Subject: Delivery robot for hotels

Hello,

We rent service robots to hotel chains and look after them ourselves. We need an indoor robot that carries room orders from reception to the guest's door. We plan 3,000 a year. It is a mid-priced product: the rental has to pay it back, but guests see it every day.

It takes two orders a trip, up to 10 kg each, and each guest may reach only their own. Each order must fit as a parcel 270 mm wide, 300 deep and 200 high. The robot may be 480 mm wide, 560 long and 1,100 high, weigh 60 kg empty, and must turn on the spot within a 700 mm circle.

It travels at 1.2 m/s, climbs 5 degree ramps with both orders aboard, and crosses lift sills with a 10 mm step and a 25 mm gap. It must stop before stairs, and must not run away on a ramp if its power fails. Rooms are between 5 and 40 °C.

It works 8 hours on a charge at 55 W on average. It docks by itself at our existing 24 V station, whose two contacts stand 46 mm apart, 68 mm above the floor, and give 29.4 V at 4 A.

Access opens within 4 s and pushes on a hand with 80 N at most, either way. Gaps that remain follow ISO 13854. Guests will lean on the top and on whatever stands open: allow 300 N. A 50 N push at 900 mm height must not topple it. It needs an emergency stop within easy reach.

One technician must be able to change the battery or the drive electronics in the corridor within 15 minutes, without laying the robot down. With a dead battery, staff must still get the goods out and wheel the robot away.

Regards

# The design

## What the corridor asks

I size everything at the brief's limits: 60 kg empty, 80 kg loaded.

- **Ramp start:** 80 × 9.81 × sin 5° = 68 N, plus 16 N rolling resistance (2%) and 40 N to accelerate at 0.5 m/s². That is 124 N, or 4.3 N m a wheel at 70 mm radius.
- **Stop before stairs:** at 1.4 m/s² with 50 ms delay, 1.2²/2.8 + 0.06 = 0.57 m.
- **Energy:** 55 W × 8 h = 440 Wh.
- **Leaning guest:** 300 N at the front of an open door.

## Choices that set the layout

| Question | Chosen | Alternative, and why it loses |
|---|---|---|
| Wheels | Two driven wheels in the middle, four casters | Driven wheels 200 mm off the middle: the far corner sweeps about 480 mm radius, against 350 allowed |
| Drive wheel mounting | Sprung, 12 mm up and down | Rigid: a caster on a 10 mm sill lifts the middle about 5 mm, and the driven wheels lose the floor |
| Motor | In the hub, direct | In-line gearmotor: only 69 mm lie between wheel and battery tray, and the suspension needs 30 of them |
| Access | Two sliding doors, one above the other | Hinged doors swing nearly 400 mm into the corridor; one common door exposes both orders |
| Column | Steel sheet frame under plastic covers | Load-bearing mouldings would creep under the rails |

The upper door slides down outside the lower one; the lower slides up behind it, 12 mm further in. One opens at a time.

## Keeping grip over sills

Each wheel's carrier runs in ball bushes on two 12 mm rods. Four springs, compressed 28.5 mm at about 2.4 N/mm, give 275 N; the wheels' own weight adds about 60 N. At a friction of 0.6 that grips for 200 N. At full droop it is still 130 N against the 124 N needed, but a friction of 0.57 uses that up; the tyres' friction must be measured, and the springs stiffened if it is lower.

The hub motor is rated 4.5 N m, with a 12 N m peak. If a wheel sits on its bump stop under half the loaded robot (392 N), each bush sees 392 × 50 / 37 / 2 = 265 N, against a static rating of about 600 N. The axle sees 392 × 35 = 13.7 N m at its flats, about 48 MPa in C45.

The casters are bought 65 mm units rated 50 kg. Each hangs under an 8 mm aluminium bridge on three posts, at an open corner of the floor plate, as far out as it can swivel.

## Doors that cannot cock or crush

Each door hangs on a steel yoke between two miniature rails. A cross shaft drives a belt on each side, so both sides rise together. A worm motor of 1 N m on a pulley of 12.7 mm radius gives 78 N; its current limit brings this to 40 N. The worm also locks the door.

A leaning guest puts 300 × 165 = 49.5 N m on the upper door's rails. Two carriages a side, 60 mm apart, take 412 N each.

Rubber switching edges and light curtains reverse a door. The open upper door stops 26 mm above the sill, which leaves room for a finger.

## Seeing out between base and column

The lidar hangs under the column and scans through an open slot. Four 20 mm pillars bridge the slot, with a moulded cover round each pair. Those covers blind it at the sides. The beam passes 4 mm above the front shell, some 420 mm away, so its tilt must stay within half a degree. Four distance sensors look 22° down and see the floor 640 mm ahead of the casters.

## Pieces and processes at 3,000 a year

| Family | Material | Process | What it asks of the shape |
|---|---|---|---|
| Column and door covers, liners, sill, cap | ABS | Injection moulding | Draft, walls of 2 to 3 mm, ribs under 2 mm |
| Base shells | PC-ABS | Injection moulding | Slides for wall openings |
| Light lenses | PC | Injection moulding | 1.5 mm thick |
| Floor plate, caster bridges | Aluminium 6061-T6, 8 mm | Laser cut, drilled | Flat; rod holes reamed in a jig shared with the deck |
| Deck | Steel S235, 3 mm | Laser cut, bent | Tabs for lights and rear shell |
| Frames, shelves, back and top plates, trays | Steel DC01, 2 mm | Laser cut, bent | Clinch nuts instead of welds |
| Yokes | Upper S235, lower DC01, 1.5 mm | Laser cut, rolled corners | One band with two arms |
| Hub and its cover | Aluminium A380 | Die cast, turned | Stock only on seats |
| Posts, pillars | Aluminium 6061-T6 | Turned, tapped ends | Plain round bar |
| Door stops | Aluminium 6061-T6 | Sawn from 40 × 16 mm bar, tapped | Plain block |
| Wheel carriers | Aluminium 6061-T6 | Milled from bar | One set-up from below |
| Belt clamps | Acetal | Injection moulding | Belt teeth moulded in |
| Tyres | Natural rubber | Compression moulded | Parted at the crown |

Plastic covers grow more than steel. A side panel is located at half height; its furthest hook is 340 mm away and moves 340 × 0.00007 × 20 = 0.5 mm in 20 K. The keyhole leaves 1.2 mm either way.

## Bought parts and cables

I buy motors, driver, battery (24 V, 20 Ah), computer, touchscreen, sensors, rails, belts and casters. Motor cables hang in a slack loop that follows the suspension. Power and signal risers climb through opposite waist covers. Each door's edge sensor has a flat lead in a rolling loop. Drawer connectors join the base shells' leads as the shells slide on.

## Building it, and opening it in a corridor

The chassis is built upward from the floor plate: casters, rods, wheels, battery tray, deck. Then come the column floor, side frames with rails and motors, shelves, back plate, liners, cap, doors and panels.

The electronics drawer, battery and base shells go in last, so they come out first. Four side screws free the front shell. Behind it, a bar with two screws holds the battery, and two more screws hold the drawer with driver and power board.

## Check against the brief

| Target | Verdict |
|---|---|
| 480 × 560 × 1,100 mm | Met: 426 over side screw heads, 508 over button and bumper, about 1,014 high over the upper button's collar |
| 700 mm turning circle | Met: 605 |
| 60 kg empty | To be tested; estimate 50 kg |
| Two orders, separate access | Met: one self-locking door each |
| Parcel 270 × 300 × 200 | Met: smallest opening 314 × 226, 307 wide at the back, about 355 deep |
| 10 kg each | To be tested |
| 1.2 m/s; 5° loaded | Met on torque: 4.3 N m to start, of 12 peak, and 2.9 to climb steadily, of 4.5 rated. Met on speed: 164 rpm needed, 170 given by 80 W at 4.5 N m; heating to be tested |
| 25 mm gap | Met when crossed straight: a caster sinks 2.5 mm; turning on the gap to be tested |
| 10 mm step | Rolling: to be tested. From rest: missed |
| Stairs | Met straight ahead on a level floor: 640 seen, 570 needed; missed when turning beside an edge, since no distance sensor looks sideways; each flank needs one, its reach worked out from the turning speed |
| No runaway | Missed: it creeps at an estimated 0.2 m/s |
| 8 h at 55 W | 480 Wh covers 440 when new, but not once the pack is below 92% of its capacity, so it needs a larger one; average draw, with the added brakes, to be tested |
| Dock | Contact places met: 46 apart, 68 high; 4 A met by a 5 A fuse, at least 5 h for 20 Ah; how full the pack gets behind two diodes to be worked out; docking by itself to be tested |
| Opens in 4 s | Met: 2.6 and 2.8 s, with the last 25 mm slow |
| 80 N on a hand | Steady push met: 40 N plus about 17 N door weight; the first knock to be tested |
| ISO 13854 | Met as drawn at the open upper door: 26 mm, 25 needed for a finger, so door, yoke and stops may lose 1 mm between them; closing edges rely on sensing |
| 300 N leaning | Met at the worm once the upper door rests on its stops; missed if it halts halfway: 3.8 N m on 1; the rest to be tested |
| 50 N push | Met on a level floor: 490 N × 0.125 m = 61 N m resists 45; across a ramp to be tested |
| Emergency stop | Met: one on the cap, about 1 m above the floor, and one in the base, 155 mm above it |
| 5 to 40 °C | Panel play met; electronics to be tested |
| Service in 15 minutes | To be tested |
| Dead battery | Met: a hexagon key winds the doors, a switch frees the wheels; the brakes still to be added need their hand release as well |
| Mid price | Not costed |

Trade-offs I accept, except where I name a change. The model below still lacks the wheel brakes, the flank sensors, the larger battery, the stronger springs or larger casters, the door stops' backing plates and a sure hold for a door that halts halfway; all must be in before it is released:

- **Standing start on a sill:** two loaded casters need about 230 N and the grip is 200 N. The robot must back off and take the step rolling. That doesn't meet the brief: the springs must press with more than 305 N instead of 275, or the casters must grow, and either has to be worked out against rocking and room.
- **No mechanical brake:** without power it creeps on a ramp. Each driven wheel needs a spring-applied brake on its tyre, since hub and carrier lie only 4 mm apart, holding at least 68 × 0.07 / 2 = 2.4 N m, with a hand release outside the shells. Its fit in the 30 mm or so between the raised tyre and the deck has to be checked.
- **Rocking:** the springs carry about half the empty robot's weight, so it rocks well before it would fall. With the far wheel at full droop it leans 12 / 295, or 2.3°, and still withstands the 50 N push if its centre of mass lies below 0.8 m; battery and drive in the base keep it there.
- **Leaning on an open door:** on rubber stops alone, the worm may see 300 × 0.0127 = 3.8 N m against 1 N m rated. So an aluminium stop on each side frame catches the upper door's arm, and the motor presses the door down there before switching off. If one stop takes all 300 N, 22.75 mm out from its frame, that is 6.8 N m. Half of it bends the 2 mm sheet above the stop and half below, over 40 mm: 128 MPa, where DC01 yields at 140 or more. But the even split is assumed, and a panel keyhole 17 mm below the stop takes about half that width, so each stop needs a backing plate inside the frame, still to be sized. A door that halts halfway still hangs on the worm: gearbox and belts must be chosen to hold the 300 N, or a catch added.
- **Low stop button:** the doors fill the front above the base, so the button sits in the base and people must stoop for it. A second one, wired in series, stands on the cap behind the screen, about 1 m up. It reaches 40 mm below the cap's face, and about 80 mm are free above the upper bay. Guests lean there, so a collar as high as its head surrounds it, with two gaps for the fingers that release it.
- **Winding by hand:** a full stroke takes over 160 turns, so staff need a powered screwdriver.

design.py (build123d, millimetres) builds the pieces and their assembly, and ends with product, the parts list, where each made piece names the folder of its shop programs. Its other words: bodies: what moves as one, the first standing still; joins: how the copies of a body hold; joints: a tree, each at 0 in the pose drawn; stops: copies that meet at the end of a range; couples: gears, screws, belts and cables; rolls: how it runs on the floor; springs: their two ends; cables: drawn only; order: each copy with the way it comes from, and how far; show: about six seconds of the product at work; along: threaded on before the wire is fixed; carries: the load of its use; yearly: how many are made in a year; spec: the ratings, loads, sizes and flows of such a product; drives: what moves each axis; tools: tool points with their payload. Part 1 of 5:

FILE: design.py
"""Hotel delivery robot: six-wheel differential chassis, two cargo bays behind sliding doors."""

import functools
import math

from build123d import *

# The doors face -y; the lidar and the charging contacts face +y. Heights are from the floor.


def tan(degrees):
    return math.tan(math.radians(degrees))


def polar(radius, degrees):
    return radius * math.cos(math.radians(degrees)), radius * math.sin(math.radians(degrees))


SIDES = (1, -1)  # right, left
DRAFT, EDGE_DRAFT = 1, 0.6  # moulded walls and edges lean by this
WALL = 3
CLEAR = {3: 3.4, 4: 4.5, 5: 5.5, 6: 6.6, 8: 9}  # clearance holes
TAP_DRILL = {5: 4.2, 6: 5, 8: 6.8}
THREAD_DEPTH = {4: 13, 5: 12, 6: 15, 8: 20}  # blind threads
CLINCH = {3: (4.2, 6.3, 1.5), 4: (5.4, 7.9, 2), 5: (6.4, 8.7, 2)}  # self-clinching nuts: shank, body, height
NUT_HOLE = {size: nut[0] for size, nut in CLINCH.items()}
PILOT = {2.9: 2.3, 3.5: 2.8, 4.2: 3.3}  # holes for thread-forming screws

# ---- Base shells
SKIRT_Z = 30
BASE_HALF_L, BASE_HALF_W, BASE_END_HALF_W, BASE_R = 247, 211, 201, 68
BASE_EDGE_R = 5
FRONT_SLOT_Z, REAR_SLOT_Z = 218, 195
SPLIT_Y, SEAM = 58, 0.6
SIDE_SCREW_Y, SIDE_SCREW_Z = 20, (51, 198)
VENT_AT, VENT_FIELD_D, VENT_D, VENT_PITCH = (-143, 106), 52, 3, 6.5  # a round field of holes in each flank
NOSE_RIBS = [(s * 155, -165) for s in SIDES]  # they rest on the deck
TAIL_RIBS = [(s * x, y) for s in SIDES for x, y in ((165, 120), (100, 195))]  # as do these
STEP_SCREWS = [(s * 130, SPLIT_Y + 9) for s in SIDES]
SHELL_SCREWS, SKIRT_SCREWS = [(s * 100, 168) for s in SIDES], [(s * 49, 68) for s in SIDES]  # in the rear wall
CONTACT_WINDOW, CONTACT_WINDOW_Z = (84, 28), 68
BUMPER_Z, BUMPER_H, BUMPER_T, BUMPER_WRAP, BUMPER_LEAD = 32, 20, 8, 50, (60, 46)  # it wraps so many degrees round each corner
BUTTON_Z, CUP_D, CUP_DEPTH = 155, 54, 8  # the head stands half its height out of the cup, for a palm and for the fingers that release it
BUTTON_L, JACK_L, SWITCH_L, TAG_L = 42, 13, 13, 7  # behind their panels, and the length of their tags
# Charge jack, main switch and brake release stand in the rear wall, above the casters' bridges
PORT_HOLES, PORT_HOLE_D = [(-s * 115, 120) for s in SIDES], 8.2
RELEASE_AT, RELEASE = (0, 120), (22, 19, 15)
SONAR_D, SONAR_L = 13, 20
SONAR_Z, SONAR_WINDOW, SONAR_RECESS = 195, (52, 22, 7), 0.6
FRONT_SONARS = [(s * 13.5, SONAR_Z) for s in SIDES]
REAR_SONARS = [(s * 70, 120) for s in SIDES]
LENS_Z, LENS_H = 155, 23
LENS_T, LENS_LEDGE = 1.5, 3
LENS_TIP_X, LENS_TOP_X, LENS_END_Y = 79, 92, (-204, -194)
CHEEK = [(80, 158, 1), (46, 114, 0), (132, 158, 0)]  # x, z, depth: a sunk facet under each lens, whose crease fades toward the middle
PORT_X, PORT_Z, PORT_W, PORT_H, PORT_PITCH, PORT_PLAY = 168, 48, 38, 18, 17, 0.12
PORT_FLOOR_Y, PORT_ANGLE, PORT_T = -233.5, 26, 2  # its floor follows the corner, 6 below it
PORT_BOSS = (11, 4)
PORT_GATE = (185, -223.6)  # x, y: a flat behind the floor's outer end takes the sprue

# ---- Column skin
COLUMN_W, COLUMN_L, COLUMN_R = 410, 490, 68
SILL_Z, SILL_TOP, SILL_SEAM_Z, SILL_SEAM = 244, 274, 269, 0.4
SILL_SCREWS = [(s * 120, t * 212) for s in SIDES for t in SIDES]
WAIST_X, WAIST_Y, WAIST_Z = (132, 205), (-109, SPLIT_Y), FRONT_SLOT_Z + 0.5
WAIST_MIDDLE = (sum(WAIST_X) / 2, sum(WAIST_Y) / 2)
WAIST_SCREWS = [(s * 185, WAIST_MIDDLE[1] + t * 35) for s in SIDES for t in SIDES]
DOOR_STEP = 12  # the lower door lies this far behind the upper
DOOR_WALL = 2.5
# A rubber switching edge leads each door as it shuts, and runs into the cap or into a trough in the sill
UPPER_EDGE, LOWER_EDGE, TROUGH, TROUGH_WALL = (15, 12), (6, 9), (9, 10), 2
LOWER_EDGE_INSET, TROUGH_BACK = 18, -156
DOOR_FLANGE_Y, DOOR_RIB_Z, DOOR_RIBS = -224, 918, (-132, -60, 60, 132)  # the flanges bridge the gap to the bezel
BEZEL_INSET, BEZEL_BACK, BEZEL_Z, BEZEL_TOP, BEZEL_SCREW_X, BAY_LIP = 23, -162, 275, 946.5, 100, 12
UPPER_DOOR_Z, UPPER_DOOR_TOP, UPPER_DOOR_BACK = 560, 946, -158.5
LOWER_DOOR_Z, LOWER_DOOR_TOP, LOWER_DOOR_BACK = 275, 578, -163
CAP_Z, CAP_TOP, CAP_GAP = 921, 975, 1
CAP_STEP_Y = (-224, -187)
PLINTH_Y, PLINTH_CREST_Y, PLINTH_END_Y = -205, 120, 238
PLINTH_HALF_W, PLINTH_TILT, PLINTH_FLANK = 134, 3.5, 24
SCREEN_AT = 200  # along the plinth, from its toe
GLASS, SCREEN = (256, 170, 1.1), (228, 143, 12)  # 10.1 inch panel
TAPE_W, TAPE_T = 10, 0.5  # foam tape holds the glass, and gives as the cap grows with heat
CAMERA_AT, CAMERA_D = 25, 15
TOP_STOP_AT, STOP_COLLAR = 314, (50, 18, 2)  # the second stop button, behind the screen; its collar's diameter, height and floor
CAP_SCREWS = [(s * 188, y) for s in SIDES for y in (-130, 150)]
CAP_RIB_X, CAP_RIB_Y, CAP_RIB_T = (45, 122), (-195, -83, 73, 185), 1.1  # they frame the screen and stand on the top plate
PANEL_FRONT_Y, PANEL_GAP = -157, 1
PANEL_Z = SILL_TOP + PANEL_GAP
PANEL_END_X = 143  # where the side panels meet the rear panel
SLOT_X, SLOT_Z = 200.5, 315
PANEL_SCREWS = [(182, 305), (182, 560), (182, 900), (-75, 288), (10, 575), (-112, 732), (-115, 890)]  # shoulder screws
HOOK_SLIDE, HOOK_NECK, HOOK_HEAD = 8, (6, 2.3), (12, 2.5)  # they slide forward in the side frames' keyholes
# The two keyholes at half height locate a panel; in the others it is free to shrink and to grow with heat
DATUM_SCREWS, DATUM_PLAY, PANEL_PLAY = [PANEL_SCREWS[1], PANEL_SCREWS[4]], 0.4, 2.4
LUG_T, LUG_H = 2, 18  # the rear panel's screws clamp these lugs of the side panels
FASCIA_W, FASCIA_TOP, FASCIA_SIDE_H, FASCIA_H, FASCIA_T = 292, 944, 96, 116, 1
REAR_SCREW_X, REAR_SCREW_Z, REAR_RIB_X = 132, (345, 610, 885), 112
REAR_SCREWS = [(s * REAR_SCREW_X, z) for s in SIDES for z in REAR_SCREW_Z]
FAN_AT, SPEAKER_AT, GRILLE_PITCH, REAR_BOSS_H = (-55, 760), (55, 760), 50, 10
FAN_T, GUARD_T = 15, 1.5
NICHE_W, NICHE_Z, NICHE_DEPTH = 150, (815, 903), 28  # the depth camera looks out of it
DEPTH_CAMERA, DEPTH_CAMERA_TILT = (92, 26, 25), 40  # it sees the floor from 0.3 to 4.5 m ahead
DEPTH_CAMERA_HOLES, MOUNT_SCREWS = [(s * 22.5, 0) for s in SIDES], [(s * 24, 858) for s in SIDES]

# ---- Chassis
FLOOR_T, PLATE_T, SHEET_T, YOKE_T = 8, 3, 2, 1.5
FLOOR_Z, DECK_Z = 30, 183
FLOOR_TOP, DECK_TOP = FLOOR_Z + FLOOR_T, DECK_Z + PLATE_T
WHEEL_X, WHEEL_R, TYRE_W = 170, 70, 46
WELL_X, FENDER_X, BLADE_W = (134, 199), 205.5, 48  # the floor plate runs on outside each wheel, and backs the side bracket's blade
CASTER_X, CASTER_Y = 143, {-1: -172, 1: 185}  # as far out as they can swivel; the port cup is before the front ones
CASTER_H, CASTER_R, CASTER_W, CASTER_TRAIL, CASTER_SWING = 85, 32.5, 42, 18, 56
CASTER_PLATE, CASTER_PLATE_T, CASTER_PITCH = 60, 2.5, 46
CASTER_HOLES = [(s * CASTER_PITCH / 2, t * CASTER_PITCH / 2) for s in SIDES for t in SIDES]
BRIDGE_R, BRIDGE_ARMS, BRIDGE_ARM_W, CASTER_POST_D = 66, (-82, 0, 82), 24, 16  # three posts stand round each caster
BRIDGE_FEET = [polar(BRIDGE_R, angle) for angle in BRIDGE_ARMS]
CORNERS = [(s, t) for t in (-1, 1) for s in SIDES]
THIN_NUT = 4
ROD_X, ROD_Y, ROD_D, WHEEL_TRAVEL = 120, 40, 12, 12
ROD_HOLE, ROD_SPIGOT = 8, (7.96, 2.5)  # reamed holes in floor plate and deck locate the rods
RODS = [(s * ROD_X, t * ROD_Y) for s in SIDES for t in SIDES]
POSTS, POST_D = [(s * 183, t * 87) for s in SIDES for t in SIDES], 22
PILLAR_X, PILLAR_Y, PILLAR_D = 160, (-88, 37), 20
PILLARS = [(s * PILLAR_X, y) for s in SIDES for y in PILLAR_Y]
RISER_X, RISER_SLOT = 142, (44, 13)
CARRIER, CARRIER_Z = (30, 110, 60), -5.5  # its underside, from the axle
CLAMP_CAP = (30, 44, 6)
CLAMP_HOLES = [(s * 8, t * 15) for s in SIDES for t in SIDES]
BUSH_D, BUSH_L, BUSH_FLANGE, SEAT_CHAMFER = 21, 30, 3.5, 0.4  # LM12UU; it stands so far out, beyond its retaining ring
BUSH_SEAT_D = BUSH_D + 0.03  # the bushes are bonded in on a jig, at the rods' pitch
BUFFER_D, BUFFER_BORE = 20, 11.7
SPRING_D, SPRING_WIRE, SPRING_COILS, SPRING_FREE = 30, 2.4, 6.5, 87
SPRING_Z = WHEEL_R + CARRIER_Z + CARRIER[2]
BUMP_Z = SPRING_Z + BUSH_FLANGE + WHEEL_TRAVEL
DROOP_Z = WHEEL_R + CARRIER_Z - BUSH_FLANGE - WHEEL_TRAVEL
BATTERY, PAD, PAD_T, PAD_SQUEEZE, PAD_Z = (150, 200, 100), (60, 44, 6), 5, 1.6, 106
BATTERY_FRONT, BATTERY_STOP = -BATTERY[1] / 2, BATTERY[1] / 2 + PAD_T - PAD_SQUEEZE
TRAY_TOP = FLOOR_TOP + BATTERY[2] + 1 + SHEET_T
TRAY_FEET = [(s * 92, t * 72) for s in SIDES for t in SIDES]
EAR_X, EAR_W, EAR_Z = 89.5, 19, (94, 129)  # the battery tray's front flanges
HATCH, HATCH_Z, DRAWER_SCREW_Z = (2 * EAR_X + EAR_W, 19, 4), 103.5, 121
HATCH_SCREWS, DRAWER_SCREWS = ([(s * EAR_X, z) for s in SIDES] for z in (HATCH_Z, DRAWER_SCREW_Z))
DRAWER_HALF_W, DRAWER_TOP, DRAWER_BACK, DRAWER_PINS = 76, TRAY_TOP + SHEET_T, BATTERY_STOP - 0.4, [(s * 59, 154) for s in SIDES]
DRIVER_Y, DRIVER_FLANGE, DRIVER_HOLES = 48, 4, [(s * 66, t * 30) for s in SIDES for t in SIDES]
POWER_Y, POWER_BOARD, POWER_HOLES = -75, (156, 140), [(s * 68, t * 63) for s in SIDES for t in SIDES]
BOARD_T, POWER_T, BOARD_CORNER, STANDOFF_D, STANDOFF_L = 1.6, 2, 3, 4.2, 8
LIGHT_TAB_Y, LIGHT_X, LIGHT_Z, LIGHT_BOARD, LIGHT_PITCH = -210, 128, 165, (96, 24), 52
LIDAR_Y, LIDAR_D, LIDAR_H, LEAD_WAY = 178, 70, 41, (30, 12)
LIDAR_HOLES = [(s * 30, t * 30) for s in SIDES for t in SIDES]
BLOCK, BLOCK_Y, BLOCK_SCREW_X = (112, 25, 40), 230.5, 30
CONTACT_X, CONTACT_W, CONTACT_T, CONTACT_PITCH, CONTACT_SCREW_Y, CONTACT_THREAD = 23, 32, 1.5, 16, -2, 11
# A drawer connector joins each shell's leads to the harness as the shell slides on
COUPLER, COUPLER_AXIS, COUPLER_FLANGE, COUPLER_HOLES = (30, 22, 14), 9, 2.5, [(s * 19, 16) for s in SIDES]
FRONT_COUPLER, REAR_COUPLER, COUPLER_GAP = (-112, -165), (0, 190), 0.5
BRACKET_SCREWS = [(s * 186, SIDE_SCREW_Y + t * 28) for s in SIDES for t in SIDES]

# ---- Hub motor; z runs outward from the middle of the tyre
HUB_R, HUB_BORE_R, HUB_FLANGE_R, HUB_END, HUB_WALL = 54, 50, 61, 26, 3.5
HUB_FACE, COVER_T, HUB_SCREW_R, HUB_SCREWS = -28, 3, 57, 6
MAGNET_Z, STACK_Z, WINDING_Z = (-11, 15), (-10, 14), (-14, 18)
INNER_BEARING, INNER_BEARING_Z = (17, 35, 10, 22.8), -28.5  # 6003: bore, outside, width, inner ring
OUTER_BEARING, OUTER_BEARING_Z = (15, 32, 9, 20.4), 13  # 6002
AXLE_D, AXLE_FLATS, AXLE_BORE, AXLE_END, AXLE_BORE_END = 16, 12, 7.5, -66, -8
AXLE_SHOULDER = ROD_X + CARRIER[0] / 2 - WHEEL_X
AXLE_PLAY, SPIGOT_PLAY = 0.1, 0.02
BEARING_GRIP, STATOR_GRIP = 0.012, 0.03  # interference: N7 in the hub, which turns under the load, and p6 under the stator
JOURNAL_PLAY = 0.012  # g6: the inner rings slide on the fixed axle
# The 6002 locates the wheel both ways: the axle's end screw clamps its inner ring, and a circlip holds its outer ring against the hub's lip
END_GAP, END_THREAD = 0.5, (8, 14)  # the axle ends short of the ring; its thread first takes a mandrel, which centres the magnets as the hub goes on
CIRCLIP, CIRCLIP_GROOVE, CIRCLIP_LAND = (33.7, 3.2, 1.2), 1.3, 2.7  # DIN 472 32 x 1.2: groove diameter, width, thickness
FLOAT_GAP = 0.5  # the 6003 floats, so far from the collar
HALL, HALL_R, HALL_Z, HALL_ANGLES = (1.5, 4, 3), 43.5, -8, (130, 190, 250)  # in the mouths of every third slot: 120 electrical degrees
ENCODER_Z, ENCODER_HOLES, ENCODER_THREAD = -16.1, [(0, s * 14.5) for s in SIDES], 8
POLE_RING, POLE_SPIGOT = (39.04, 47, 3.5), (39, 2)
COVER_SEAT_R, HUB_SEAT_R = ((bearing[1] - BEARING_GRIP) / 2 for bearing in (INNER_BEARING, OUTER_BEARING))
COLLAR_D, STATOR_SEAT_D, STATOR_Z = 22, 20, -6
KEY, KEY_Z, KEYWAY_DEPTH = (5, 12), 2, 3  # DIN 6885 A
LEAD_SLOT, LEAD_SLOT_Z = (6, 10), -12
TREAD_GROOVES = 24

# ---- Column frame and door drives
TRAY_Z, FRAME_Z, FRAME_TOP = 247, 249, 950
FRAME_X, FRAME_Y, FRAME_FLANGE_X = 175.5, (-190, 200), 150  # outer face
FRAME_IN = FRAME_X - SHEET_T
FOOT_SCREWS, FOOT_HALF_L = [(s * 156, t * 165) for s in SIDES for t in SIDES], 174
# Four cliff sensors look down through the waist slots, outside the casters' tracks, and see the floor 640 before the casters;
# from 1.2 m/s the robot stands in 575, with 50 ms of delay
CLIFF, CLIFF_HOLES, CLIFF_Y, CLIFF_Z, CLIFF_TILT = (32, 20, 11), [(-6, 5), (-26, 5)], 160, 263, 22
CLIFF_X, CLIFF_WINDOW, CLIFF_WINDOW_Y = FRAME_IN - CLIFF[2] / 2, (38, 11), 197
TOP_SCREWS = [(s * PILLAR_X, y) for s in SIDES for y in (-165, 0, 165)]
MOUTH_Y, BACK_Y, LINER_W, LINER_DIMPLE = BEZEL_INSET + WALL - COLUMN_L / 2, 148, 320, 5
BAYS = {"lower": (294, 270), "upper": (669, 255)}  # shelf height at the mouth, clear height
BAY_FALL = 1  # the floors fall toward the back, so that what rolls stays in
LINER_SCREWS = [(s * 100, t * 70) for s in SIDES for t in SIDES]
SHELF_SCREWS, SHELF_SCREW_Z = (42, 244, 339), 12  # from the mouth, above the shelf
APRON_W, APRON_H, APRON_SCREW = 250, 18, 11  # the front flanges of shelves and top plate take the bezel's screws
CURTAIN, CURTAIN_Y, CURTAIN_BEAMS, CURTAIN_SCREWS, BEAM_D = (12, 215, 8), -182, (-100, -50, 0, 50, 100), (-75, 75), 6
GUARD, GUARD_Y, GUARD_Z, GUARD_SCREW_Z, GUARD_STANDOFF = (25, 640, 4), -149, 595, (283, 730, 905), 16
BACK_Z, BACK_SCREW_Y, BACK_SCREW_Z = (325, 905), 163, (350, 615, 880)
COMPUTER_Z, COMPUTER_HOLES = 460, [(s * 82, t * 40) for s in SIDES for t in SIDES]
CONTROL_Z, CONTROL_BOARD, CONTROL_HOLES = 615, (130, 90), [(s * 60, t * 40) for s in SIDES for t in SIDES]
SPACER_L = COLUMN_L / 2 - WALL - LUG_T - BACK_Y - SHEET_T
RAIL_L, RAIL_W, RAIL_H, RAIL_PITCH, RAIL_SCREWS = 400, 9, 6.5, 20, (-150, -50, 50, 150)  # MGN9
CARRIAGE_L, CARRIAGE_STEEL, CARRIAGE_W, CARRIAGE_H, CARRIAGE_THREAD = 40, 29.9, 20, 10, 3  # MGN9H: a steel block between plastic end caps
CARRIAGE_HOLES = [(s * 7.5, t * 8) for s in SIDES for t in SIDES]
STOPPER_L = 20
MOTOR_Z, IDLER_Z, PULLEY_R, BELT_T, BELT_W = 632, 282, 12.5, 1.4, 6  # 2GT, 40 teeth, 780 long
PULLEY_X, PULLEY_L, PULLEY_PITCH_D = FRAME_X + 0.5, 16, 40 * 2 / math.pi
SHAFT_D, SHAFT_FLAT, SLEEVE_D = 8, 3.5, 12
UNIT_PITCH, UNIT_EAR, UNIT_SCREW = 37, 4.5, 10.3  # KFL08 flange bearing
MOTOR_HOLES, MOTOR_TILT = [(-14, 14), (-14, -14), (21, 0)], 20  # it leans down, under the other cross shaft
CLAMP_POST, CLAMP_PITCH, CLAMP_T = 6.5, 12, 8.2
YOKE_H, YOKE_GAP = 120, 6
ARM_SPACER = (25, 30, DOOR_STEP)
DOOR_BOSSES = [(x, z) for x in (DOOR_RIBS[0], 0, DOOR_RIBS[-1]) for z in (12, YOKE_H - 12)]  # the outer ones stand on the ribs, beside the stiff corners
YOKE_SLOT = 4  # the middle pair of screws locates a door; the others stand in slots, for its shrinkage
# side: where its motor and sensors are; sensors: behind or before its rail; way: the way it opens; loop_y: where its edge's lead leaves the arm
# The open upper door stands level with the bay's lip and 26 above the sill, which is room for a finger (ISO 13854)
DOORS = {
    "upper": dict(inset=0, z=UPPER_DOOR_Z, travel=260, yoke_z=597, rail_y=-80, belt_y=-20, loop_y=-48, carriage_z=(640, 700), clamp_z=600, side=-1, sensors=1, way=-1),
    "lower": dict(inset=DOOR_STEP, z=LOWER_DOOR_Z, travel=280, yoke_z=295, rail_y=-150, belt_y=-115, loop_y=-130, carriage_z=(330,), clamp_z=315, side=1, sensors=-1, way=1),
}
SENSOR, SENSOR_HOLE, SENSOR_PIN, SENSOR_FACE = (8, 24, 7.4), 7, -3, -7  # screw, locating pin and sensing spot, from its middle toward its lead
SENSOR_TRIP, SENSOR_ADJUST = 3, 2  # a carriage's steel block trips it so far before the stopper; it is set by so much either way, in a slot
for door in DOORS.values():
    reach = [z + door["way"] * moved for z in door["carriage_z"] for moved in (0, door["travel"])]
    ends = {-1: min(reach), 1: max(reach)}
    door["stopper_z"] = {end: z + end * (CARRIAGE_L + STOPPER_L) / 2 for end, z in ends.items()}
    door["rail_z"] = door["stopper_z"][-1] + (RAIL_L - RAIL_PITCH) / 2
    door["rail_screws"] = [(door["rail_y"], sum(ends.values()) / 2 + z) for z in RAIL_SCREWS]
    door["arm_x"] = COLUMN_W / 2 - door["inset"] - YOKE_GAP
    door["run_y"] = door["belt_y"] - PULLEY_R - BELT_T / 2  # the clamps grip the belts' front runs
    door["sensor_y"] = door["rail_y"] + door["sensors"] * 15  # 1 from the carriage
    door["sensor_z"] = {end: z + end * (CARRIAGE_STEEL / 2 - SENSOR_TRIP + SENSOR_FACE) for end, z in ends.items()}
    door["lead_y"] = door["sensor_y"] + door["sensors"] * 4
# The open upper door's arms rest on a firm stop at each side frame, so that no one who leans on it loads the worm
DOOR_STOP, DOOR_STOP_HOLES = (40, 16, 25), [(s * 13, 0) for s in SIDES]
DOOR_STOP_AT = (-76, DOORS["upper"]["clamp_z"] - 12 - DOORS["upper"]["travel"] - DOOR_STOP[1] / 2)
MOTOR_LENGTH, MOTOR_OFFSET = 107, 16.5  # from the output shaft, and from the mounting face
WINDER_D = 7  # the way for a long 3 mm key, from behind the robot to a motor's tail shaft: it winds a door open without power
LEAD_Z, LOOP_X, CABLE_WINDOW_X = 585, 191, 90  # where the door drives' leads pass the side frames, hang in their loops, and pass the back plate
ANTENNAS, ANTENNA = [(x, 680) for x in (-90, 0, 90)], (16, 60, 1)

# ---- Sockets, each in its own piece's coordinates
BATTERY_SOCKET, BMS_SOCKET = (44, BATTERY_FRONT - 8, 35), (-44, BATTERY_FRONT - 4, 35)
DRIVER_SUPPLY, DRIVER_CAN, DRIVER_MOTOR = (40, -36, 33), (-36, -36, 33), (65, 0, 18)
COMPUTER_SOCKETS = (63, 26)  # a row along its top and one along its bottom: from its middle, and out from its base
POWER_EDGE_PLUGS = {"left light": -58, "BMS": BMS_SOCKET[0], "battery": BATTERY_SOCKET[0], "right light": 58}  # along the front edge
POWER_PLUGS = {
    "servo": (DRIVER_SUPPLY[0], -7), "servo signal": (DRIVER_CAN[0], 61), "brake": (51, 32.5),
    "power riser": (71, 22), "signal riser": (-72, 18), "front shell": (-48, -43), "rear shell": (0, 61), "dock": (-14, -26),
    "cliff 1": (73, -33), "cliff 2": (-73, -33), "cliff 3": (73, 45), "cliff 4": (-73, 45),
}
CONTROL_PLUGS = {
    "power riser": (-42, -36), "computer": (-24, -36), "link": (8, -36), "signal riser": (38, -36), "fan": (20, 39), "display": (-22, 39), "stop": (0, 39),
    **{f"{name} {what}": (-door["side"] * x, y) for name, door in DOORS.items() for what, x, y in (("motor", 50, 17), ("high", 50, 2), ("low", 50, -10), ("edge", 37, 23))},
    **{f"{bay} {what}": (x, y) for what, x in (("sender", -50), ("receiver", 50)) for bay, y in (("lower", -21), ("upper", 29))},
}


# ---- Shapes that several pieces use


def face(plane, points, radius=0):
    """A polygon on a plane, its corners rounded."""
    with BuildSketch(plane) as sketch:
        with BuildLine():
            Polyline(*points, close=True)
        make_face()
        if radius:
            fillet(sketch.vertices(), radius)
    return sketch.sketch


def rounded(plane, width, height, radius, centre=(0, 0)):
    with BuildSketch(plane) as sketch:
        with Locations(centre):
            RectangleRounded(width, height, radius)
    return sketch.sketch


def slots(plane, centres, length, width, angle=0):
    with BuildSketch(plane) as sketch:
        with Locations(*centres):
            SlotOverall(length, width, rotation=angle)
    return sketch.sketch


def circles(plane, centres, d):
    with BuildSketch(plane) as sketch:
        with Locations(*centres):
            Circle(d / 2)
    return sketch.sketch


def strip(plane, points, thickness, radius):
    """The section of a bent sheet, from the corners of its middle line and the inside radius."""
    with BuildSketch(plane) as sketch:
        with BuildLine() as line:
            FilletPolyline(*points, radius=radius + thickness / 2)
        left, right = (line.wire().offset_2d(thickness / 2, side=side, closed=False) for side in (Side.LEFT, Side.RIGHT))
        ends = [(p, min((right @ 0, right @ 1), key=lambda q: (q - p).length)) for p in (left @ 0, left @ 1)]
        make_face([*left.edges(), *right.edges(), *(Edge.make_line(*pair) for pair in ends)])
    return sketch.sketch


def cones(plane, centres, d, length, draft=DRAFT):
    """Drafted pins that stand on a plane, d at the root."""
    return [Solid.make_cone(d / 2, d / 2 - length * tan(draft), length, plane.shift_origin(plane.from_local_coords(c))) for c in centres]


def pilots(plane, centres, screw, depth):
    """Cored holes for thread-forming screws, in the part that is being built."""
    add(cones(plane, centres, PILOT[screw] + 0.1, depth, EDGE_DRAFT), mode=Mode.SUBTRACT)


def level(z):
    return Plane.XY.offset(z)


def front(y):
    """Seen from the front: x across, z up; its normal is -y."""
    return Plane.XZ.offset(-y)


def beside(x):
    """Seen from the right: y across, z up; its normal is +x."""
    return Plane.YZ.offset(x)


def flipped(plane):
    """The same plane with its normal reversed; its second axis changes sign."""
    return Plane(plane.origin, plane.x_dir, -plane.z_dir)


def lowered(points, z):
    return [(u, v - z) for u, v in points]


def turned(points):
    """A solid of revolution about z, from (radius, z) corners."""
    with BuildPart() as part:
        revolve(face(Plane.XZ, points), Axis.Z)
    return part.part


def tube(bore, outside, length, z=0):
    return turned([(bore / 2, z), (outside / 2, z), (outside / 2, z + length), (bore / 2, z + length)])


# ---- Base skin; z = 0 at the skirt's lower edge

FRONT_WALL = Plane((0, -BASE_HALF_L, 0), (1, 0, 0), (0, -1, tan(DRAFT)))
REAR_WALL = Plane((0, BASE_HALF_L, 0), (-1, 0, 0), (0, 1, tan(DRAFT)))
SIDE_WALL = Plane((BASE_HALF_W, 0, 0), (0, 1, 0), (1, 0, tan(DRAFT)))


@functools.cache
def base_body(top, inset=0):
    """The base's outer form, or the room that lies inset within it."""
    with BuildPart() as part:
        with BuildSketch() as plan:
            with BuildLine():
                for s in SIDES:
                    Line((s * BASE_HALF_W, -SPLIT_Y), (s * BASE_HALF_W, SPLIT_Y))
                    Line((-BASE_END_HALF_W, s * BASE_HALF_L), (BASE_END_HALF_W, s * BASE_HALF_L))
                    for t in SIDES:
                        TangentArc((s * BASE_HALF_W, t * SPLIT_Y), (s * BASE_END_HALF_W, t * BASE_HALF_L), tangent=(0, t))
            make_face()
            fillet(plan.vertices().filter_by(lambda v: abs(v.Y) > SPLIT_Y + 1), BASE_R)
            if inset:
                offset(amount=-inset)
        extrude(amount=top - SKIRT_Z - inset, dir=(0, 0, 1), taper=DRAFT)
        fillet(part.edges().group_by(Axis.Z)[-1], BASE_EDGE_R - inset)
    return part.part


def split_plane(shift=0):
    """The leaning plane between the two base shells; its normal points to the rear."""
    return Plane((0, SPLIT_Y + shift, FRONT_SLOT_Z - SKIRT_Z), (1, 0, 0), (0, 1, tan(DRAFT)))


@functools.cache
def lens_prism(side, margin=0):
    """The outline of a light strip, carried back to its slanted end round the corner."""
    low, high = LENS_Z - SKIRT_Z + margin, LENS_Z + LENS_H - SKIRT_Z - margin
    start, reach = -BASE_HALF_L - 13, 80
    grow = (-BASE_HALF_L - start) * tan(EDGE_DRAFT)
    outline = [(LENS_TIP_X + 1.7 * margin - 3, low - grow), (240, low - grow), (240, high + grow), (LENS_TOP_X + 0.6 * margin, high + grow)]
    end = Plane((0, LENS_END_Y[0] - margin, low), (1, 0, 0), (0, LENS_H, LENS_END_Y[0] - LENS_END_Y[1]))
    with BuildPart() as part:
        extrude(face(flipped(front(start)), [(x, -z) for x, z in outline][::-1], 3), reach, dir=(0, 1, 0), taper=EDGE_DRAFT)
        split(bisect_by=end, keep=Keep.BOTTOM)
    return part.part if side > 0 else part.part.mirror(Plane.YZ)


def port_floor():
    return Plane((PORT_X, PORT_FLOOR_Y, PORT_Z - SKIRT_Z), (*polar(1, PORT_ANGLE), 0), (*polar(1, PORT_ANGLE - 90), 0))


def port_prism(margin=0, behind=PORT_T):
    """The oval of the port cup, drafted toward the inside; it ends so far behind the port's floor."""
    plane = flipped(front(-BASE_HALF_L - 13))
    with BuildPart() as part:
        extrude(slots(plane, [(PORT_X, SKIRT_Z - PORT_Z)], PORT_W - 2 * margin, PORT_H - 2 * margin), 50, taper=DRAFT)
        split(bisect_by=port_floor().offset(-behind), keep=Keep.TOP)
    return part.part


def level_holes(wall, centres, d):
    """Round cutters through a leaning wall of the base, level, as a slide draws them."""
    way = math.copysign(1, wall.z_dir.Y)
    spots = [wall.from_local_coords(c) for c in lowered(centres, SKIRT_Z)]
    return [Solid.make_cylinder(d / 2, 20, Plane((p.X, way * (BASE_HALF_L + 13), p.Z), z_dir=(0, -way, 0))) for p in spots]


def sonar_window():
    """The sunk window above the button; a round seat stays in it for each sonar."""
    with BuildPart() as part:
        extrude(rounded(front(-BASE_HALF_L - 13), *SONAR_WINDOW, (0, SONAR_Z - SKIRT_Z)), -20)
        add(base_body(FRONT_SLOT_Z, SONAR_RECESS), mode=Mode.SUBTRACT)
        add([seat & base_body(FRONT_SLOT_Z) for seat in level_holes(FRONT_WALL, FRONT_SONARS, SONAR_D + 3)], mode=Mode.SUBTRACT)
    return part.part


def cheek(side):
    corners = [FRONT_WALL.from_local_coords((side * x, z - SKIRT_Z, -depth)) for x, z, depth in CHEEK]
    with BuildPart() as part:
        extrude(Face(Wire.make_polygon(corners)), 16, dir=(0, -1, 0))
    return part.part


@functools.cache
def front_windows():
    """All that the front shell's front slide forms."""
    seat = base_body(FRONT_SLOT_Z, LENS_T)
    strips = [(lens_prism(s) - seat) + lens_prism(s, LENS_LEDGE) + cheek(s) for s in SIDES]
    return [*strips, port_prism(0, 6), sonar_window(), *level_holes(FRONT_WALL, [(0, BUTTON_Z)], CUP_D), *level_holes(FRONT_WALL, FRONT_SONARS, SONAR_D)]


@functools.cache
def side_windows(side):
    """All that one of its side slides forms: the vent and two screw holes."""
    rows = range(-8, 9)
    grid = [(VENT_PITCH * (column + row / 2), polar(VENT_PITCH * row, 60)[1]) for row in rows for column in rows]
    vents = [(VENT_AT[0] + y, VENT_AT[1] + z) for y, z in grid if math.hypot(y, z) < (VENT_FIELD_D - VENT_D) / 2]
    with BuildPart() as part:
        for centres, d in ((vents, VENT_D), ([(SIDE_SCREW_Y, z) for z in SIDE_SCREW_Z], CLEAR[4])):
            extrude(circles(beside(side * (BASE_HALF_W + 13)), lowered(centres, SKIRT_Z), d), -side * 26)
    return part.solids()


@functools.cache
def front_shell_body():
    with BuildPart() as part:
        add(base_body(FRONT_SLOT_Z))
        split(bisect_by=split_plane(), keep=Keep.BOTTOM)
    return part.part


def front_shell_room():
    return base_body(FRONT_SLOT_Z, WALL)


# Sockets on the deck, plugs in the shells: the front one's, then the rear one's
SOCKETS = [Pos(*FRONT_COUPLER, DECK_TOP), Pos(*REAR_COUPLER, DECK_Z) * Rot(180, 0, 0)]
PLUGS = [SOCKETS[0] * Pos(0, -COUPLER_GAP, 2 * COUPLER_AXIS) * Rot(180, 0, 0), SOCKETS[1] * Pos(0, -COUPLER_GAP) * Rot(0, 0, 180)]


def shell_fittings(top, ribs, plug):
    """What hangs under a shell's top, in the part that is being built: ribs that rest on the deck, and the bosses of its plug."""
    ceiling, seat = flipped(level(top - WALL - SKIRT_Z)), plug.position.Z
    bosses = [tuple((plug * Pos(hole)).position)[:2] for hole in COUPLER_HOLES]
    extrude(slots(ceiling, [(x, -y) for x, y in ribs], 40, 1.8, 90), top - WALL - DECK_TOP, taper=EDGE_DRAFT)
    add(cones(ceiling, [(x, -y) for x, y in bosses], 6.4, top - WALL - seat))
    pilots(level(seat - SKIRT_Z), bosses, 2.9, top - WALL - seat)


def make_front_shell():
    """Slides off forward once its four side screws are out."""
    top = level(FRONT_SLOT_Z - SKIRT_Z)
    inner, outer, start = RISER_X - RISER_SLOT[1] / 2, PILLAR_X + PILLAR_D / 2 + 1.5, PILLAR_Y[0] - PILLAR_D / 2 - 1.5
    with BuildPart() as part:
        add(front_shell_body())
        add(front_shell_room(), mode=Mode.SUBTRACT)
        add(front_windows(), mode=Mode.SUBTRACT)
        for s in SIDES:  # notches for pillars and risers, under the waist covers
            extrude(rounded(top, outer - inner, -2 * start, 10, (s * (inner + outer) / 2, 0)), -WALL, mode=Mode.SUBTRACT)
        shell_fittings(FRONT_SLOT_Z, NOSE_RIBS, PLUGS[0])
        add([hole for s in SIDES for hole in side_windows(s)], mode=Mode.SUBTRACT)
    return part.part


def rear_windows():
    """All that the rear shell's slide forms; the charging contacts look out through the window."""
    with BuildPart() as window:
        extrude(rounded(front(BASE_HALF_L + 13), *CONTACT_WINDOW, 3, (0, CONTACT_WINDOW_Z - SKIRT_Z)), 20)
        extrude(rounded(front(BASE_HALF_L + 13), RELEASE[0] + 0.3, RELEASE[1] + 0.3, 0.3, *lowered([RELEASE_AT], SKIRT_Z)), 20)
    small = level_holes(REAR_WALL, SHELL_SCREWS + SKIRT_SCREWS + [BUMPER_LEAD], CLEAR[4])
    return [*window.solids(), *level_holes(REAR_WALL, REAR_SONARS, SONAR_D), *level_holes(REAR_WALL, PORT_HOLES, PORT_HOLE_D), *small]


def make_rear_shell():
    """Slides off rearward once the four screws in its rear wall are out."""
    with BuildPart() as part:
        add(base_body(REAR_SLOT_Z))
        add(base_body(REAR_SLOT_Z, WALL), mode=Mode.SUBTRACT)
        split(bisect_by=split_plane(SEAM), keep=Keep.TOP)
        add(rear_windows(), mode=Mode.SUBTRACT)
        shell_fittings(REAR_SLOT_Z, TAIL_RIBS, PLUGS[1])
    return part.part


def make_right_lens():
    with BuildPart() as part:
        add(lens_prism(1, 0.2))
        add(base_body(FRONT_SLOT_Z), mode=Mode.INTERSECT)
        add(base_body(FRONT_SLOT_Z, LENS_T), mode=Mode.SUBTRACT)
    return part.part


def make_left_lens():
    with BuildPart() as part:
        add(mirror(make_right_lens(), Plane.YZ, mode=Mode.PRIVATE))
    return part.part


PORT_BOSSES = [(s * PORT_PITCH / 2, 0) for s in SIDES]


def port_bosses(inset=0):
    """The two round bosses on the port cup's floor, or their hollows."""
    d, height = PORT_BOSS
    spots = [port_floor().from_local_coords(at) for at in PORT_BOSSES]
    with BuildPart() as part:
        add(cones(front(PORT_FLOOR_Y + 10), [(p.X, p.Z) for p in spots], d - 2 * inset, 22))
        split(bisect_by=port_floor().offset(height - inset), keep=Keep.BOTTOM)
        split(bisect_by=port_floor().offset(-PORT_T), keep=Keep.TOP)
    return part.part


def make_port_cup():
    """Blind and without leads, since a caster swings close behind it."""
    with BuildPart() as part:
        add(port_prism(PORT_PLAY))
        add(base_body(FRONT_SLOT_Z), mode=Mode.INTERSECT)
        add(port_prism(1.6, 0), mode=Mode.SUBTRACT)
        add(port_bosses())
        add(port_bosses(PORT_T), mode=Mode.SUBTRACT)
        split(bisect_by=front(PORT_GATE[1]), keep=Keep.TOP)
    return part.part


def make_button_cup():
    """The pale ring round the stop button; z = 0 at the shell's face. Its floor takes a 22 mm operator."""
    lip, floor = CUP_D / 2 - 0.2, -CUP_DEPTH
    with BuildPart() as part:
        outline = [(11.2, floor), (lip - 5, floor), (lip - 2.6, -0.6), (lip - 2, 0), (lip, 0), (lip, -WALL), (lip + 5, -WALL), (lip + 5, -WALL - 2),
                   (lip - 1, -WALL - 2), (lip - 3, floor - 2.5), (11.2, floor - 2.5)]
        revolve(face(Plane.XZ, outline), Axis.Z)
    return part.part


def waist_body(inset=0):
    size = (WAIST_X[1] - WAIST_X[0] - 2 * inset, WAIST_Y[1] - WAIST_Y[0] - 2 * inset)
    height = SILL_Z - WAIST_Z
    with BuildPart() as part:
        extrude(rounded(flipped(level(height)), *size, 6 - inset), height - inset, taper=DRAFT)
    return part.part


def make_waist_cover():
    """Closes the slot at the middle of each side, round two pillars and the riser; it hangs from the column floor."""
    x0, y0 = WAIST_MIDDLE
    bosses, top = [(x - x0, y - y0) for x, y in WAIST_SCREWS[:2]], TRAY_Z - WAIST_Z
    with BuildPart() as part:
        add(waist_body())
        add(waist_body(DOOR_WALL), mode=Mode.SUBTRACT)
        extrude(circles(Plane.XY, [(PILLAR_X - x0, y - y0) for y in PILLAR_Y], PILLAR_D + 1), DOOR_WALL, mode=Mode.SUBTRACT)
        add(cones(level(DOOR_WALL), bosses, 8.6, top - DOOR_WALL))
        pilots(flipped(level(top)), bosses, 4.2, top - DOOR_WALL)
        extrude(slots(Plane.XY, [(RISER_X - x0, 0)], RISER_SLOT[0] - 2 * y0, RISER_SLOT[1], 90), DOOR_WALL, mode=Mode.SUBTRACT)
    return part.part


# ---- Column skin; each piece has z = 0 at its lower edge


@functools.cache
def column_body(height, edge_r, inset=0):
    """A drafted length of the column's section with a rounded top edge."""
    grow = 0.4 - inset
    with BuildPart() as part:
        extrude(rounded(Plane.XY, COLUMN_W + 2 * grow, COLUMN_L + 2 * grow, COLUMN_R + grow), height - inset, taper=DRAFT)
        fillet(part.edges().group_by(Axis.Z)[-1], edge_r - inset)
    return part.part


def edge_band(z, width, back):
    """The plan of a band under the lower door, round both its corners."""
    x, y = COLUMN_W / 2 - LOWER_EDGE_INSET, LOWER_EDGE_INSET - COLUMN_L / 2
    return strip(level(z), [(-x, back), (-x, y), (x, y), (x, back)], width, COLUMN_R - LOWER_EDGE_INSET - width / 2)


def trough(grow=0):
    """The room in the sill for the lower door's switching edge, or its outer form."""
    band = edge_band(SILL_TOP - SILL_Z, TROUGH[0] + 2 * grow, TROUGH_BACK + grow).face()
    with BuildPart() as part:
        extrude(band if band.normal_at().Z < 0 else -band, TROUGH[1] + grow, taper=DRAFT)
    return part.part


def sill_body():
    height = SILL_TOP - SILL_Z
    with BuildPart() as part:
        add(column_body(height, 4))
        split(bisect_by=level(SILL_SEAM_Z - SILL_Z), keep=Keep.BOTTOM)
        add(column_body(height + SILL_SEAM, 4, SILL_SEAM))
        add(trough(), mode=Mode.SUBTRACT)
    return part.part


def make_sill():
    height, end, narrow, wide = SILL_TOP - SILL_Z, FRAME_Y[1] + 4, FRAME_X + 3.5, COLUMN_W / 2 - DOOR_STEP + 2
    half = [(narrow - 10, -end), (narrow, 18 - end), (narrow, PANEL_FRONT_Y + 4), (wide, PANEL_FRONT_Y + 4), (wide, end)]
    with BuildPart() as part:
        add(sill_body())
        add(column_body(height, 4, WALL) - trough(TROUGH_WALL), mode=Mode.SUBTRACT)
        extrude(face(level(height), half + [(-x, y) for x, y in half[::-1]], 3), WALL, dir=(0, 0, -1), mode=Mode.SUBTRACT)
        add(cones(flipped(level(height - WALL)), SILL_SCREWS, 8.4, SILL_TOP - WALL - FRAME_Z))
        pilots(level(FRAME_Z - SILL_Z), SILL_SCREWS, 4.2, SILL_TOP - WALL - FRAME_Z - 1)
    return part.part


def door_body(inset, back, low=-20, high=420):
    """The upright prism of a door's face, inset from the column's outline and drafted toward the front."""
    x, y = COLUMN_W / 2 + 0.3 - inset, -COLUMN_L / 2 + inset
    lean = (back - y) * tan(DRAFT)
    with BuildPart() as part:
        with BuildSketch(level(low)) as plan:
            Polygon((-x + lean, y), (x - lean, y), (x, back), (-x, back), align=None)
            fillet(plan.vertices().group_by(Axis.Y)[0], COLUMN_R - inset)
        extrude(amount=high - low)
    return part.part


def door_skin(inset, back, wall, top_edge, flanges=()):
    """A wall round the column's front, between its drafted lower edge and top_edge. flanges: the lower and upper face of each, at its tip."""
    y = inset - COLUMN_L / 2
    lean = (DOOR_FLANGE_Y - y) * tan(EDGE_DRAFT)
    with BuildPart() as room:
        add(door_body(inset + wall, back, high=COLUMN_L * 2))
        for low, high in flanges:
            section = [(y, low - lean), (DOOR_FLANGE_Y, low), (DOOR_FLANGE_Y, high), (y, high + lean)]
            extrude(face(Plane.YZ, section), COLUMN_W, both=True, mode=Mode.SUBTRACT)
    with BuildPart() as part:
        add(door_body(inset, back, high=COLUMN_L * 2))
        add(room.part, mode=Mode.SUBTRACT)
        extrude(face(Plane.YZ, [(back + 1, (back - y) * tan(EDGE_DRAFT)), (y - 1, 0), *top_edge]), COLUMN_W, both=True, mode=Mode.INTERSECT)
    return part.part


def level_edge(inset, back, top):
    """A top edge that only its draft makes fall."""
    y = inset - COLUMN_L / 2
    return [(y - 1, top), (back + 1, top - (back - y) * tan(EDGE_DRAFT))]


def door_shell(name, back, top_edge, flanges, webs=None):
    """A door's skin with ribs and the bosses for the yoke. webs: the heights between which the ribs are deep."""
    door = DOORS[name]
    inner = flipped(front(door["inset"] + DOOR_WALL - COLUMN_L / 2))
    bosses = [(x, door["z"] - door["yoke_z"] - z) for x, z in DOOR_BOSSES]
    height = top_edge[0][1]
    with BuildPart() as part:
        add(door_skin(door["inset"], back, DOOR_WALL, top_edge, flanges))
        extrude(slots(inner, [(x, -height / 2) for x in DOOR_RIBS], height - 16, 1.4, 90), 2.5)
        if webs:
            extrude(slots(inner, [(x, -sum(webs) / 2) for x in (*DOOR_RIBS, 0)], webs[1] - webs[0], 1.6, 90), 7, taper=EDGE_DRAFT)
        add(cones(inner, bosses, 8, YOKE_GAP - DOOR_WALL))
        extrude(circles(inner.offset(YOKE_GAP - DOOR_WALL), bosses, 4), -4.3, mode=Mode.SUBTRACT)  # heat-set inserts
    return part.part


UPPER_DOOR_CREST = lowered([(-COLUMN_L / 2 - 1, UPPER_DOOR_TOP), (CAP_STEP_Y[0] - 0.4, UPPER_DOOR_TOP - 0.25)], UPPER_DOOR_Z)


def make_upper_door():
    top, side = UPPER_DOOR_TOP - UPPER_DOOR_Z, CAP_Z - CAP_GAP - UPPER_DOOR_Z
    edge = [*UPPER_DOOR_CREST, (CAP_STEP_Y[1] - 0.4, side), (UPPER_DOOR_BACK + 1, side - 0.35)]
    rib, yoke_top = DOOR_RIB_Z - UPPER_DOOR_Z, DOORS["upper"]["yoke_z"] + YOKE_H - UPPER_DOOR_Z
    return door_shell("upper", UPPER_DOOR_BACK, edge, [(top - DOOR_WALL, top + 1), (rib - 0.7, rib + 0.7)], (yoke_top + 4, top - 1))


def lower_door_foot(low, high):
    """A slab from its lower face to its upper one, each given by its heights at the lower door's face and at its back."""
    ends = (DOOR_STEP - COLUMN_L / 2 - 1, LOWER_DOOR_BACK + 1)
    with BuildPart() as part:
        extrude(face(Plane.YZ, [*zip(ends, low), *zip(ends[::-1], high[::-1])]), COLUMN_W, both=True)
    return part.part


FOOT_RISE = (LOWER_DOOR_BACK - DOOR_STEP + COLUMN_L / 2) * tan(EDGE_DRAFT)


def make_lower_door():
    """Its lower flange runs all round, and carries the switching edge."""
    top = LOWER_DOOR_TOP - LOWER_DOOR_Z
    with BuildPart() as part:
        add(door_body(DOOR_STEP + 1, LOWER_DOOR_BACK))
        add(door_body(LOWER_EDGE_INSET + LOWER_EDGE[0] / 2, LOWER_DOOR_BACK), mode=Mode.SUBTRACT)
        add(lower_door_foot((0, FOOT_RISE), (WALL, WALL - FOOT_RISE)), mode=Mode.INTERSECT)
        add(door_shell("lower", LOWER_DOOR_BACK, level_edge(DOOR_STEP, LOWER_DOOR_BACK, top), [(top - DOOR_WALL, top + 1)]))
    return part.part


BEZEL_SCREWS = [(s * BEZEL_SCREW_X, z - APRON_SCREW) for z in (*(shelf for shelf, clear in BAYS.values()), FRAME_TOP + SHEET_T) for s in SIDES]


def make_bezel():
    """The frame round both bays behind the doors. It hides the door drives, and its windows leave a lip before each floor."""
    outer, door = front(MOUTH_Y - WALL), DOORS["lower"]
    with BuildPart() as part:
        add(door_skin(BEZEL_INSET, BEZEL_BACK, WALL, level_edge(BEZEL_INSET, BEZEL_BACK, BEZEL_TOP - BEZEL_Z)))
        for shelf, clear in BAYS.values():
            low, high = shelf + WALL + BAY_LIP - BEZEL_Z, shelf + clear - BEZEL_Z
            extrude(rounded(outer.offset(1), LINER_W - 2 * WALL, high - low, 18, (0, (low + high) / 2)), -15, taper=DRAFT, mode=Mode.SUBTRACT)
        # The middle pair of screws locates it; under the others it is free to shrink and to grow with heat
        holes = lowered(BEZEL_SCREWS, BEZEL_Z)
        pierce(outer, holes[2:4], CLEAR[3], -WALL)
        extrude(slots(outer, holes[:2] + holes[4:], 3 + PANEL_PLAY, CLEAR[3], 90), -WALL, mode=Mode.SUBTRACT)
        for z in door["sensor_z"].values():
            extrude(rounded(front(BEZEL_BACK), 20, SENSOR[1] + 2 * SENSOR_ADJUST + 2, 1, (door["side"] * FRAME_X, z - BEZEL_Z)), SENSOR[0], taper=DRAFT, mode=Mode.SUBTRACT)
    return part.part

def make_fascia():
    """The black plate on the upper door; origin at the middle of its top edge."""
    x = FASCIA_W / 2
    with BuildPart() as part:
        with BuildSketch() as sketch:
            with BuildLine():
                Polyline((-x, -FASCIA_SIDE_H), (-x, 0), (x, 0), (x, -FASCIA_SIDE_H))
                ThreePointArc((x, -FASCIA_SIDE_H), (0, -FASCIA_H), (-x, -FASCIA_SIDE_H))
            make_face()
            fillet(sketch.vertices(), 2)
        extrude(amount=FASCIA_T, dir=(0, 0, 1))
    return part.part


PANEL_H = CAP_Z - PANEL_GAP - PANEL_Z
PANEL_LIP_X = COLUMN_W / 2 - DOOR_STEP + 2


def panel_body(inset=0):
    """The upright prism of the right side panel's face."""
    x, y, lean = COLUMN_W / 2 - inset, COLUMN_L / 2 - inset, (COLUMN_W / 2 - 100) * tan(2)
    with BuildPart() as part:
        with BuildSketch(level(-50)) as plan:
            Polygon((100, PANEL_FRONT_Y + inset - lean), (x, PANEL_FRONT_Y + inset), (x, y), (100, y), align=None)
            fillet(plan.vertices().group_by(Axis.X)[-1].sort_by(Axis.Y)[-1], COLUMN_R - inset)
            fillet(plan.vertices().group_by(Axis.X)[-1].sort_by(Axis.Y)[0], max(2 - inset, 0.5))
        extrude(amount=PANEL_H + 100)
    return part.part


def winder_z(side, y):
    """The height at which the line of a door motor's tail shaft crosses y."""
    door = next(door for door in DOORS.values() if door["side"] == side)
    return MOTOR_Z - (y - door["belt_y"]) * tan(MOTOR_TILT)


def side_panel(side):
    """As on the right. It hooks into the side frame and slides forward; its three lugs lie under the rear panel."""
    outer, slot_z = COLUMN_W / 2, SLOT_Z - PANEL_Z
    rise = (outer + 1 - PANEL_END_X) * tan(EDGE_DRAFT)
    inner = flipped(beside(outer - 1))
    reach = outer - 1 - FRAME_X
    screws = [(y, PANEL_Z - z) for y, z in PANEL_SCREWS]
    lug, tip, root = front(COLUMN_L / 2 - WALL), REAR_SCREW_X - 8, PANEL_END_X + 12
    jaw, key_x, key_z = (4 + PANEL_PLAY) / 2, FRAME_IN - MOTOR_OFFSET + WINDER_D / 2, winder_z(side, (COLUMN_L - WALL) / 2 - 3)
    with BuildPart() as part:
        add(panel_body())
        add(panel_body(WALL), mode=Mode.SUBTRACT)
        extrude(face(Plane.XZ, [(PANEL_END_X, rise), (outer + 1, 0), (outer + 1, PANEL_H), (PANEL_END_X, PANEL_H - rise)]), COLUMN_L, both=True, mode=Mode.INTERSECT)
        # The front return leaves the slot for the upper door's arm
        gap = [(0, -1), (PANEL_LIP_X, -1), (PANEL_LIP_X, slot_z - 0.3), (SLOT_X, slot_z), (SLOT_X, PANEL_H + 1), (0, PANEL_H + 1)]
        extrude(face(front(PANEL_FRONT_Y), gap), 10, both=True, mode=Mode.SUBTRACT)
        extrude(slots(inner.offset(1), [(75, -z) for z in (100, 220, 430, 540)], 190, 1.8), 8, taper=EDGE_DRAFT)
        add(cones(inner.offset(1), screws, 8.6, reach - 1))
        extrude(slots(inner.offset(1), screws, 20, 1.9, 90), reach - 1, taper=EDGE_DRAFT)
        for z in REAR_SCREW_Z:
            outline = [(tip, 1 - LUG_H / 2), (root, -LUG_H / 2), (root, LUG_H / 2), (tip, LUG_H / 2 - 1)]
            fork = [(tip - 1, -jaw - 0.5), (REAR_SCREW_X + 3, -jaw), (REAR_SCREW_X + 3, jaw), (tip - 1, jaw + 0.5)]
            extrude(face(lug, lowered(outline, PANEL_Z - z)), LUG_T, dir=(0, -1, 0))
            extrude(face(lug, lowered(fork, PANEL_Z - z)), LUG_T, dir=(0, -1, 0), mode=Mode.SUBTRACT)
        # A notch in the rear edge lets the winding key in
        notch = [(tip, -WINDER_D / 2 - 0.7), (key_x, -WINDER_D / 2), (key_x, WINDER_D / 2), (tip, WINDER_D / 2 + 0.7)]
        extrude(face(lug, lowered(notch, PANEL_Z - key_z), 3), 10, both=True, mode=Mode.SUBTRACT)
        pilots(beside(FRAME_X), lowered(PANEL_SCREWS, PANEL_Z), 4.2, reach - 2)
    return part.part


def make_right_panel():
    return side_panel(1)


def make_left_panel():
    with BuildPart() as part:
        add(mirror(side_panel(-1), Plane.YZ, mode=Mode.PRIVATE))
    return part.part


def grille_bosses(centre):
    return [(centre[0] + s * GRILLE_PITCH / 2, centre[1] + s * GRILLE_PITCH / 2) for s in SIDES]


# The middle of the niche's ceiling, z into the robot; the depth camera's window lies just behind it
NICHE_CEILING = Plane((0, COLUMN_L / 2 - NICHE_DEPTH / 2, NICHE_Z[1] - NICHE_DEPTH / 2 / tan(DEPTH_CAMERA_TILT)), (1, 0, 0), (0, -1, tan(DEPTH_CAMERA_TILT)))
DEPTH_WINDOW = NICHE_CEILING.offset(WALL + 0.5)


def niche(grow=0):
    """The room of the depth camera's niche in the rear panel, or its outer form."""
    low, high = (z - PANEL_Z for z in NICHE_Z)
    with BuildPart() as part:
        with BuildSketch(Plane.YZ):
            Polygon((low, -WALL), (high, -WALL), (high - NICHE_DEPTH / tan(DEPTH_CAMERA_TILT), NICHE_DEPTH - WALL), align=None)
            if grow:
                offset(amount=grow)
        extrude(amount=NICHE_W, both=True)
        extrude(rounded(level(-WALL), NICHE_W + 2 * grow, 2 * (high - low), 1, (0, (low + high) / 2)), 2 * NICHE_DEPTH, taper=2, mode=Mode.INTERSECT)
    return part.part


def make_rear_panel():
    """Service panel with vents; z = 0 at its inner face, z into the robot, y up from its lower edge."""
    width = 2 * PANEL_END_X - 1
    grilles = lowered([FAN_AT, SPEAKER_AT], PANEL_Z)
    bosses = lowered(grille_bosses(FAN_AT) + grille_bosses(SPEAKER_AT), PANEL_Z)
    with BuildPart() as part:
        extrude(rounded(Plane.XY, width, PANEL_H, 2, (0, PANEL_H / 2)), -WALL)
        extrude(slots(Plane.XY, [(s * REAR_RIB_X, PANEL_H / 2) for s in SIDES], PANEL_H - 20, 1.8, 90), 8, taper=EDGE_DRAFT)
        add(cones(Plane.XY, grilles, 60, REAR_BOSS_H))
        add(cones(flipped(level(REAR_BOSS_H)), [(x, -y) for x, y in grilles], 56.6, REAR_BOSS_H), mode=Mode.SUBTRACT)
        add(cones(Plane.XY, bosses, 7.4, REAR_BOSS_H))
        extrude(circles(level(REAR_BOSS_H), bosses, PILOT[3.5]), -REAR_BOSS_H - 0.8, mode=Mode.SUBTRACT)
        for row in range(-3, 4):
            extrude(slots(Plane.XY, [(x, y + 7 * row) for x, y in grilles], 2 * math.sqrt(26**2 - (7 * row) ** 2), 3.5), -WALL, mode=Mode.SUBTRACT)
        extrude(slots(Plane.XY, [(x, 60 + 9 * row) for x in (-66, 0, 66) for row in range(6)], 56, 4), -WALL, mode=Mode.SUBTRACT)
        add(niche(WALL))
        add(niche(), mode=Mode.SUBTRACT)
        extrude(slots(Plane.XY, [(0, NICHE_CEILING.offset(1).origin.Z - PANEL_Z)], 84, 18), NICHE_DEPTH, taper=DRAFT, mode=Mode.SUBTRACT)
        extrude(slots(Plane.XY, lowered(REAR_SCREWS, PANEL_Z), 4 + PANEL_PLAY, CLEAR[4], 90), -WALL, mode=Mode.SUBTRACT)
    return part.part


PLINTH = Plane((0, PLINTH_Y, CAP_TOP - CAP_Z), (1, 0, 0), (0, -tan(PLINTH_TILT), 1))


@functools.cache
def cap_form(inset=0):
    """The cap with the plinth that carries the screen: a ramp with sloping flanks, rounded off at the rear."""
    top = CAP_TOP - CAP_Z
    crest = top + (PLINTH_CREST_Y - PLINTH_Y) * tan(PLINTH_TILT)
    half, drop = PLINTH_HALF_W - inset * tan(PLINTH_FLANK / 2), 32
    with BuildPart() as plinth:
        with BuildSketch(Plane(PLINTH.origin, (1, 0, 0), -PLINTH.y_dir).offset(20)) as section:
            foot = half + drop / tan(PLINTH_FLANK)
            Polygon((-foot, -inset - drop), (foot, -inset - drop), (half, -inset), (-half, -inset), align=None)
            fillet(section.vertices().group_by(Axis.Y)[-1], 12 - inset)
        extrude(amount=-COLUMN_L)
        with BuildSketch(Plane.YZ):
            with BuildLine():
                fall = ThreePointArc((PLINTH_CREST_Y - 20, crest + 1.5 - inset), (PLINTH_END_Y - 55, crest - 5 - inset), (PLINTH_END_Y + 2 - inset / 3, top - 1 - inset))
                Polyline(fall @ 1, (PLINTH_Y - 20, top - 1 - inset), (PLINTH_Y - 20, crest + 1.5 - inset), fall @ 0)
            make_face()
        extrude(amount=COLUMN_W / 2, both=True, mode=Mode.INTERSECT)
        margin = 4.5 + inset
        plan = rounded(level(top - 1.5 - inset), COLUMN_W - 2 * margin, COLUMN_L - 2 * margin, COLUMN_R - margin)
        extrude(plan, crest - top + 4, taper=55, mode=Mode.INTERSECT)
    with BuildPart() as part:
        add(column_body(top, 4, inset))
        add(plinth.part)
    return part.part


@functools.cache
def cap_body():
    with BuildPart() as part:
        add(cap_form())
        extrude(rounded(flipped(PLINTH), GLASS[0] + 1, GLASS[1] + 1, 6.5, (0, -SCREEN_AT)), GLASS[2] + TAPE_T, taper=6, mode=Mode.SUBTRACT)
    return part.part
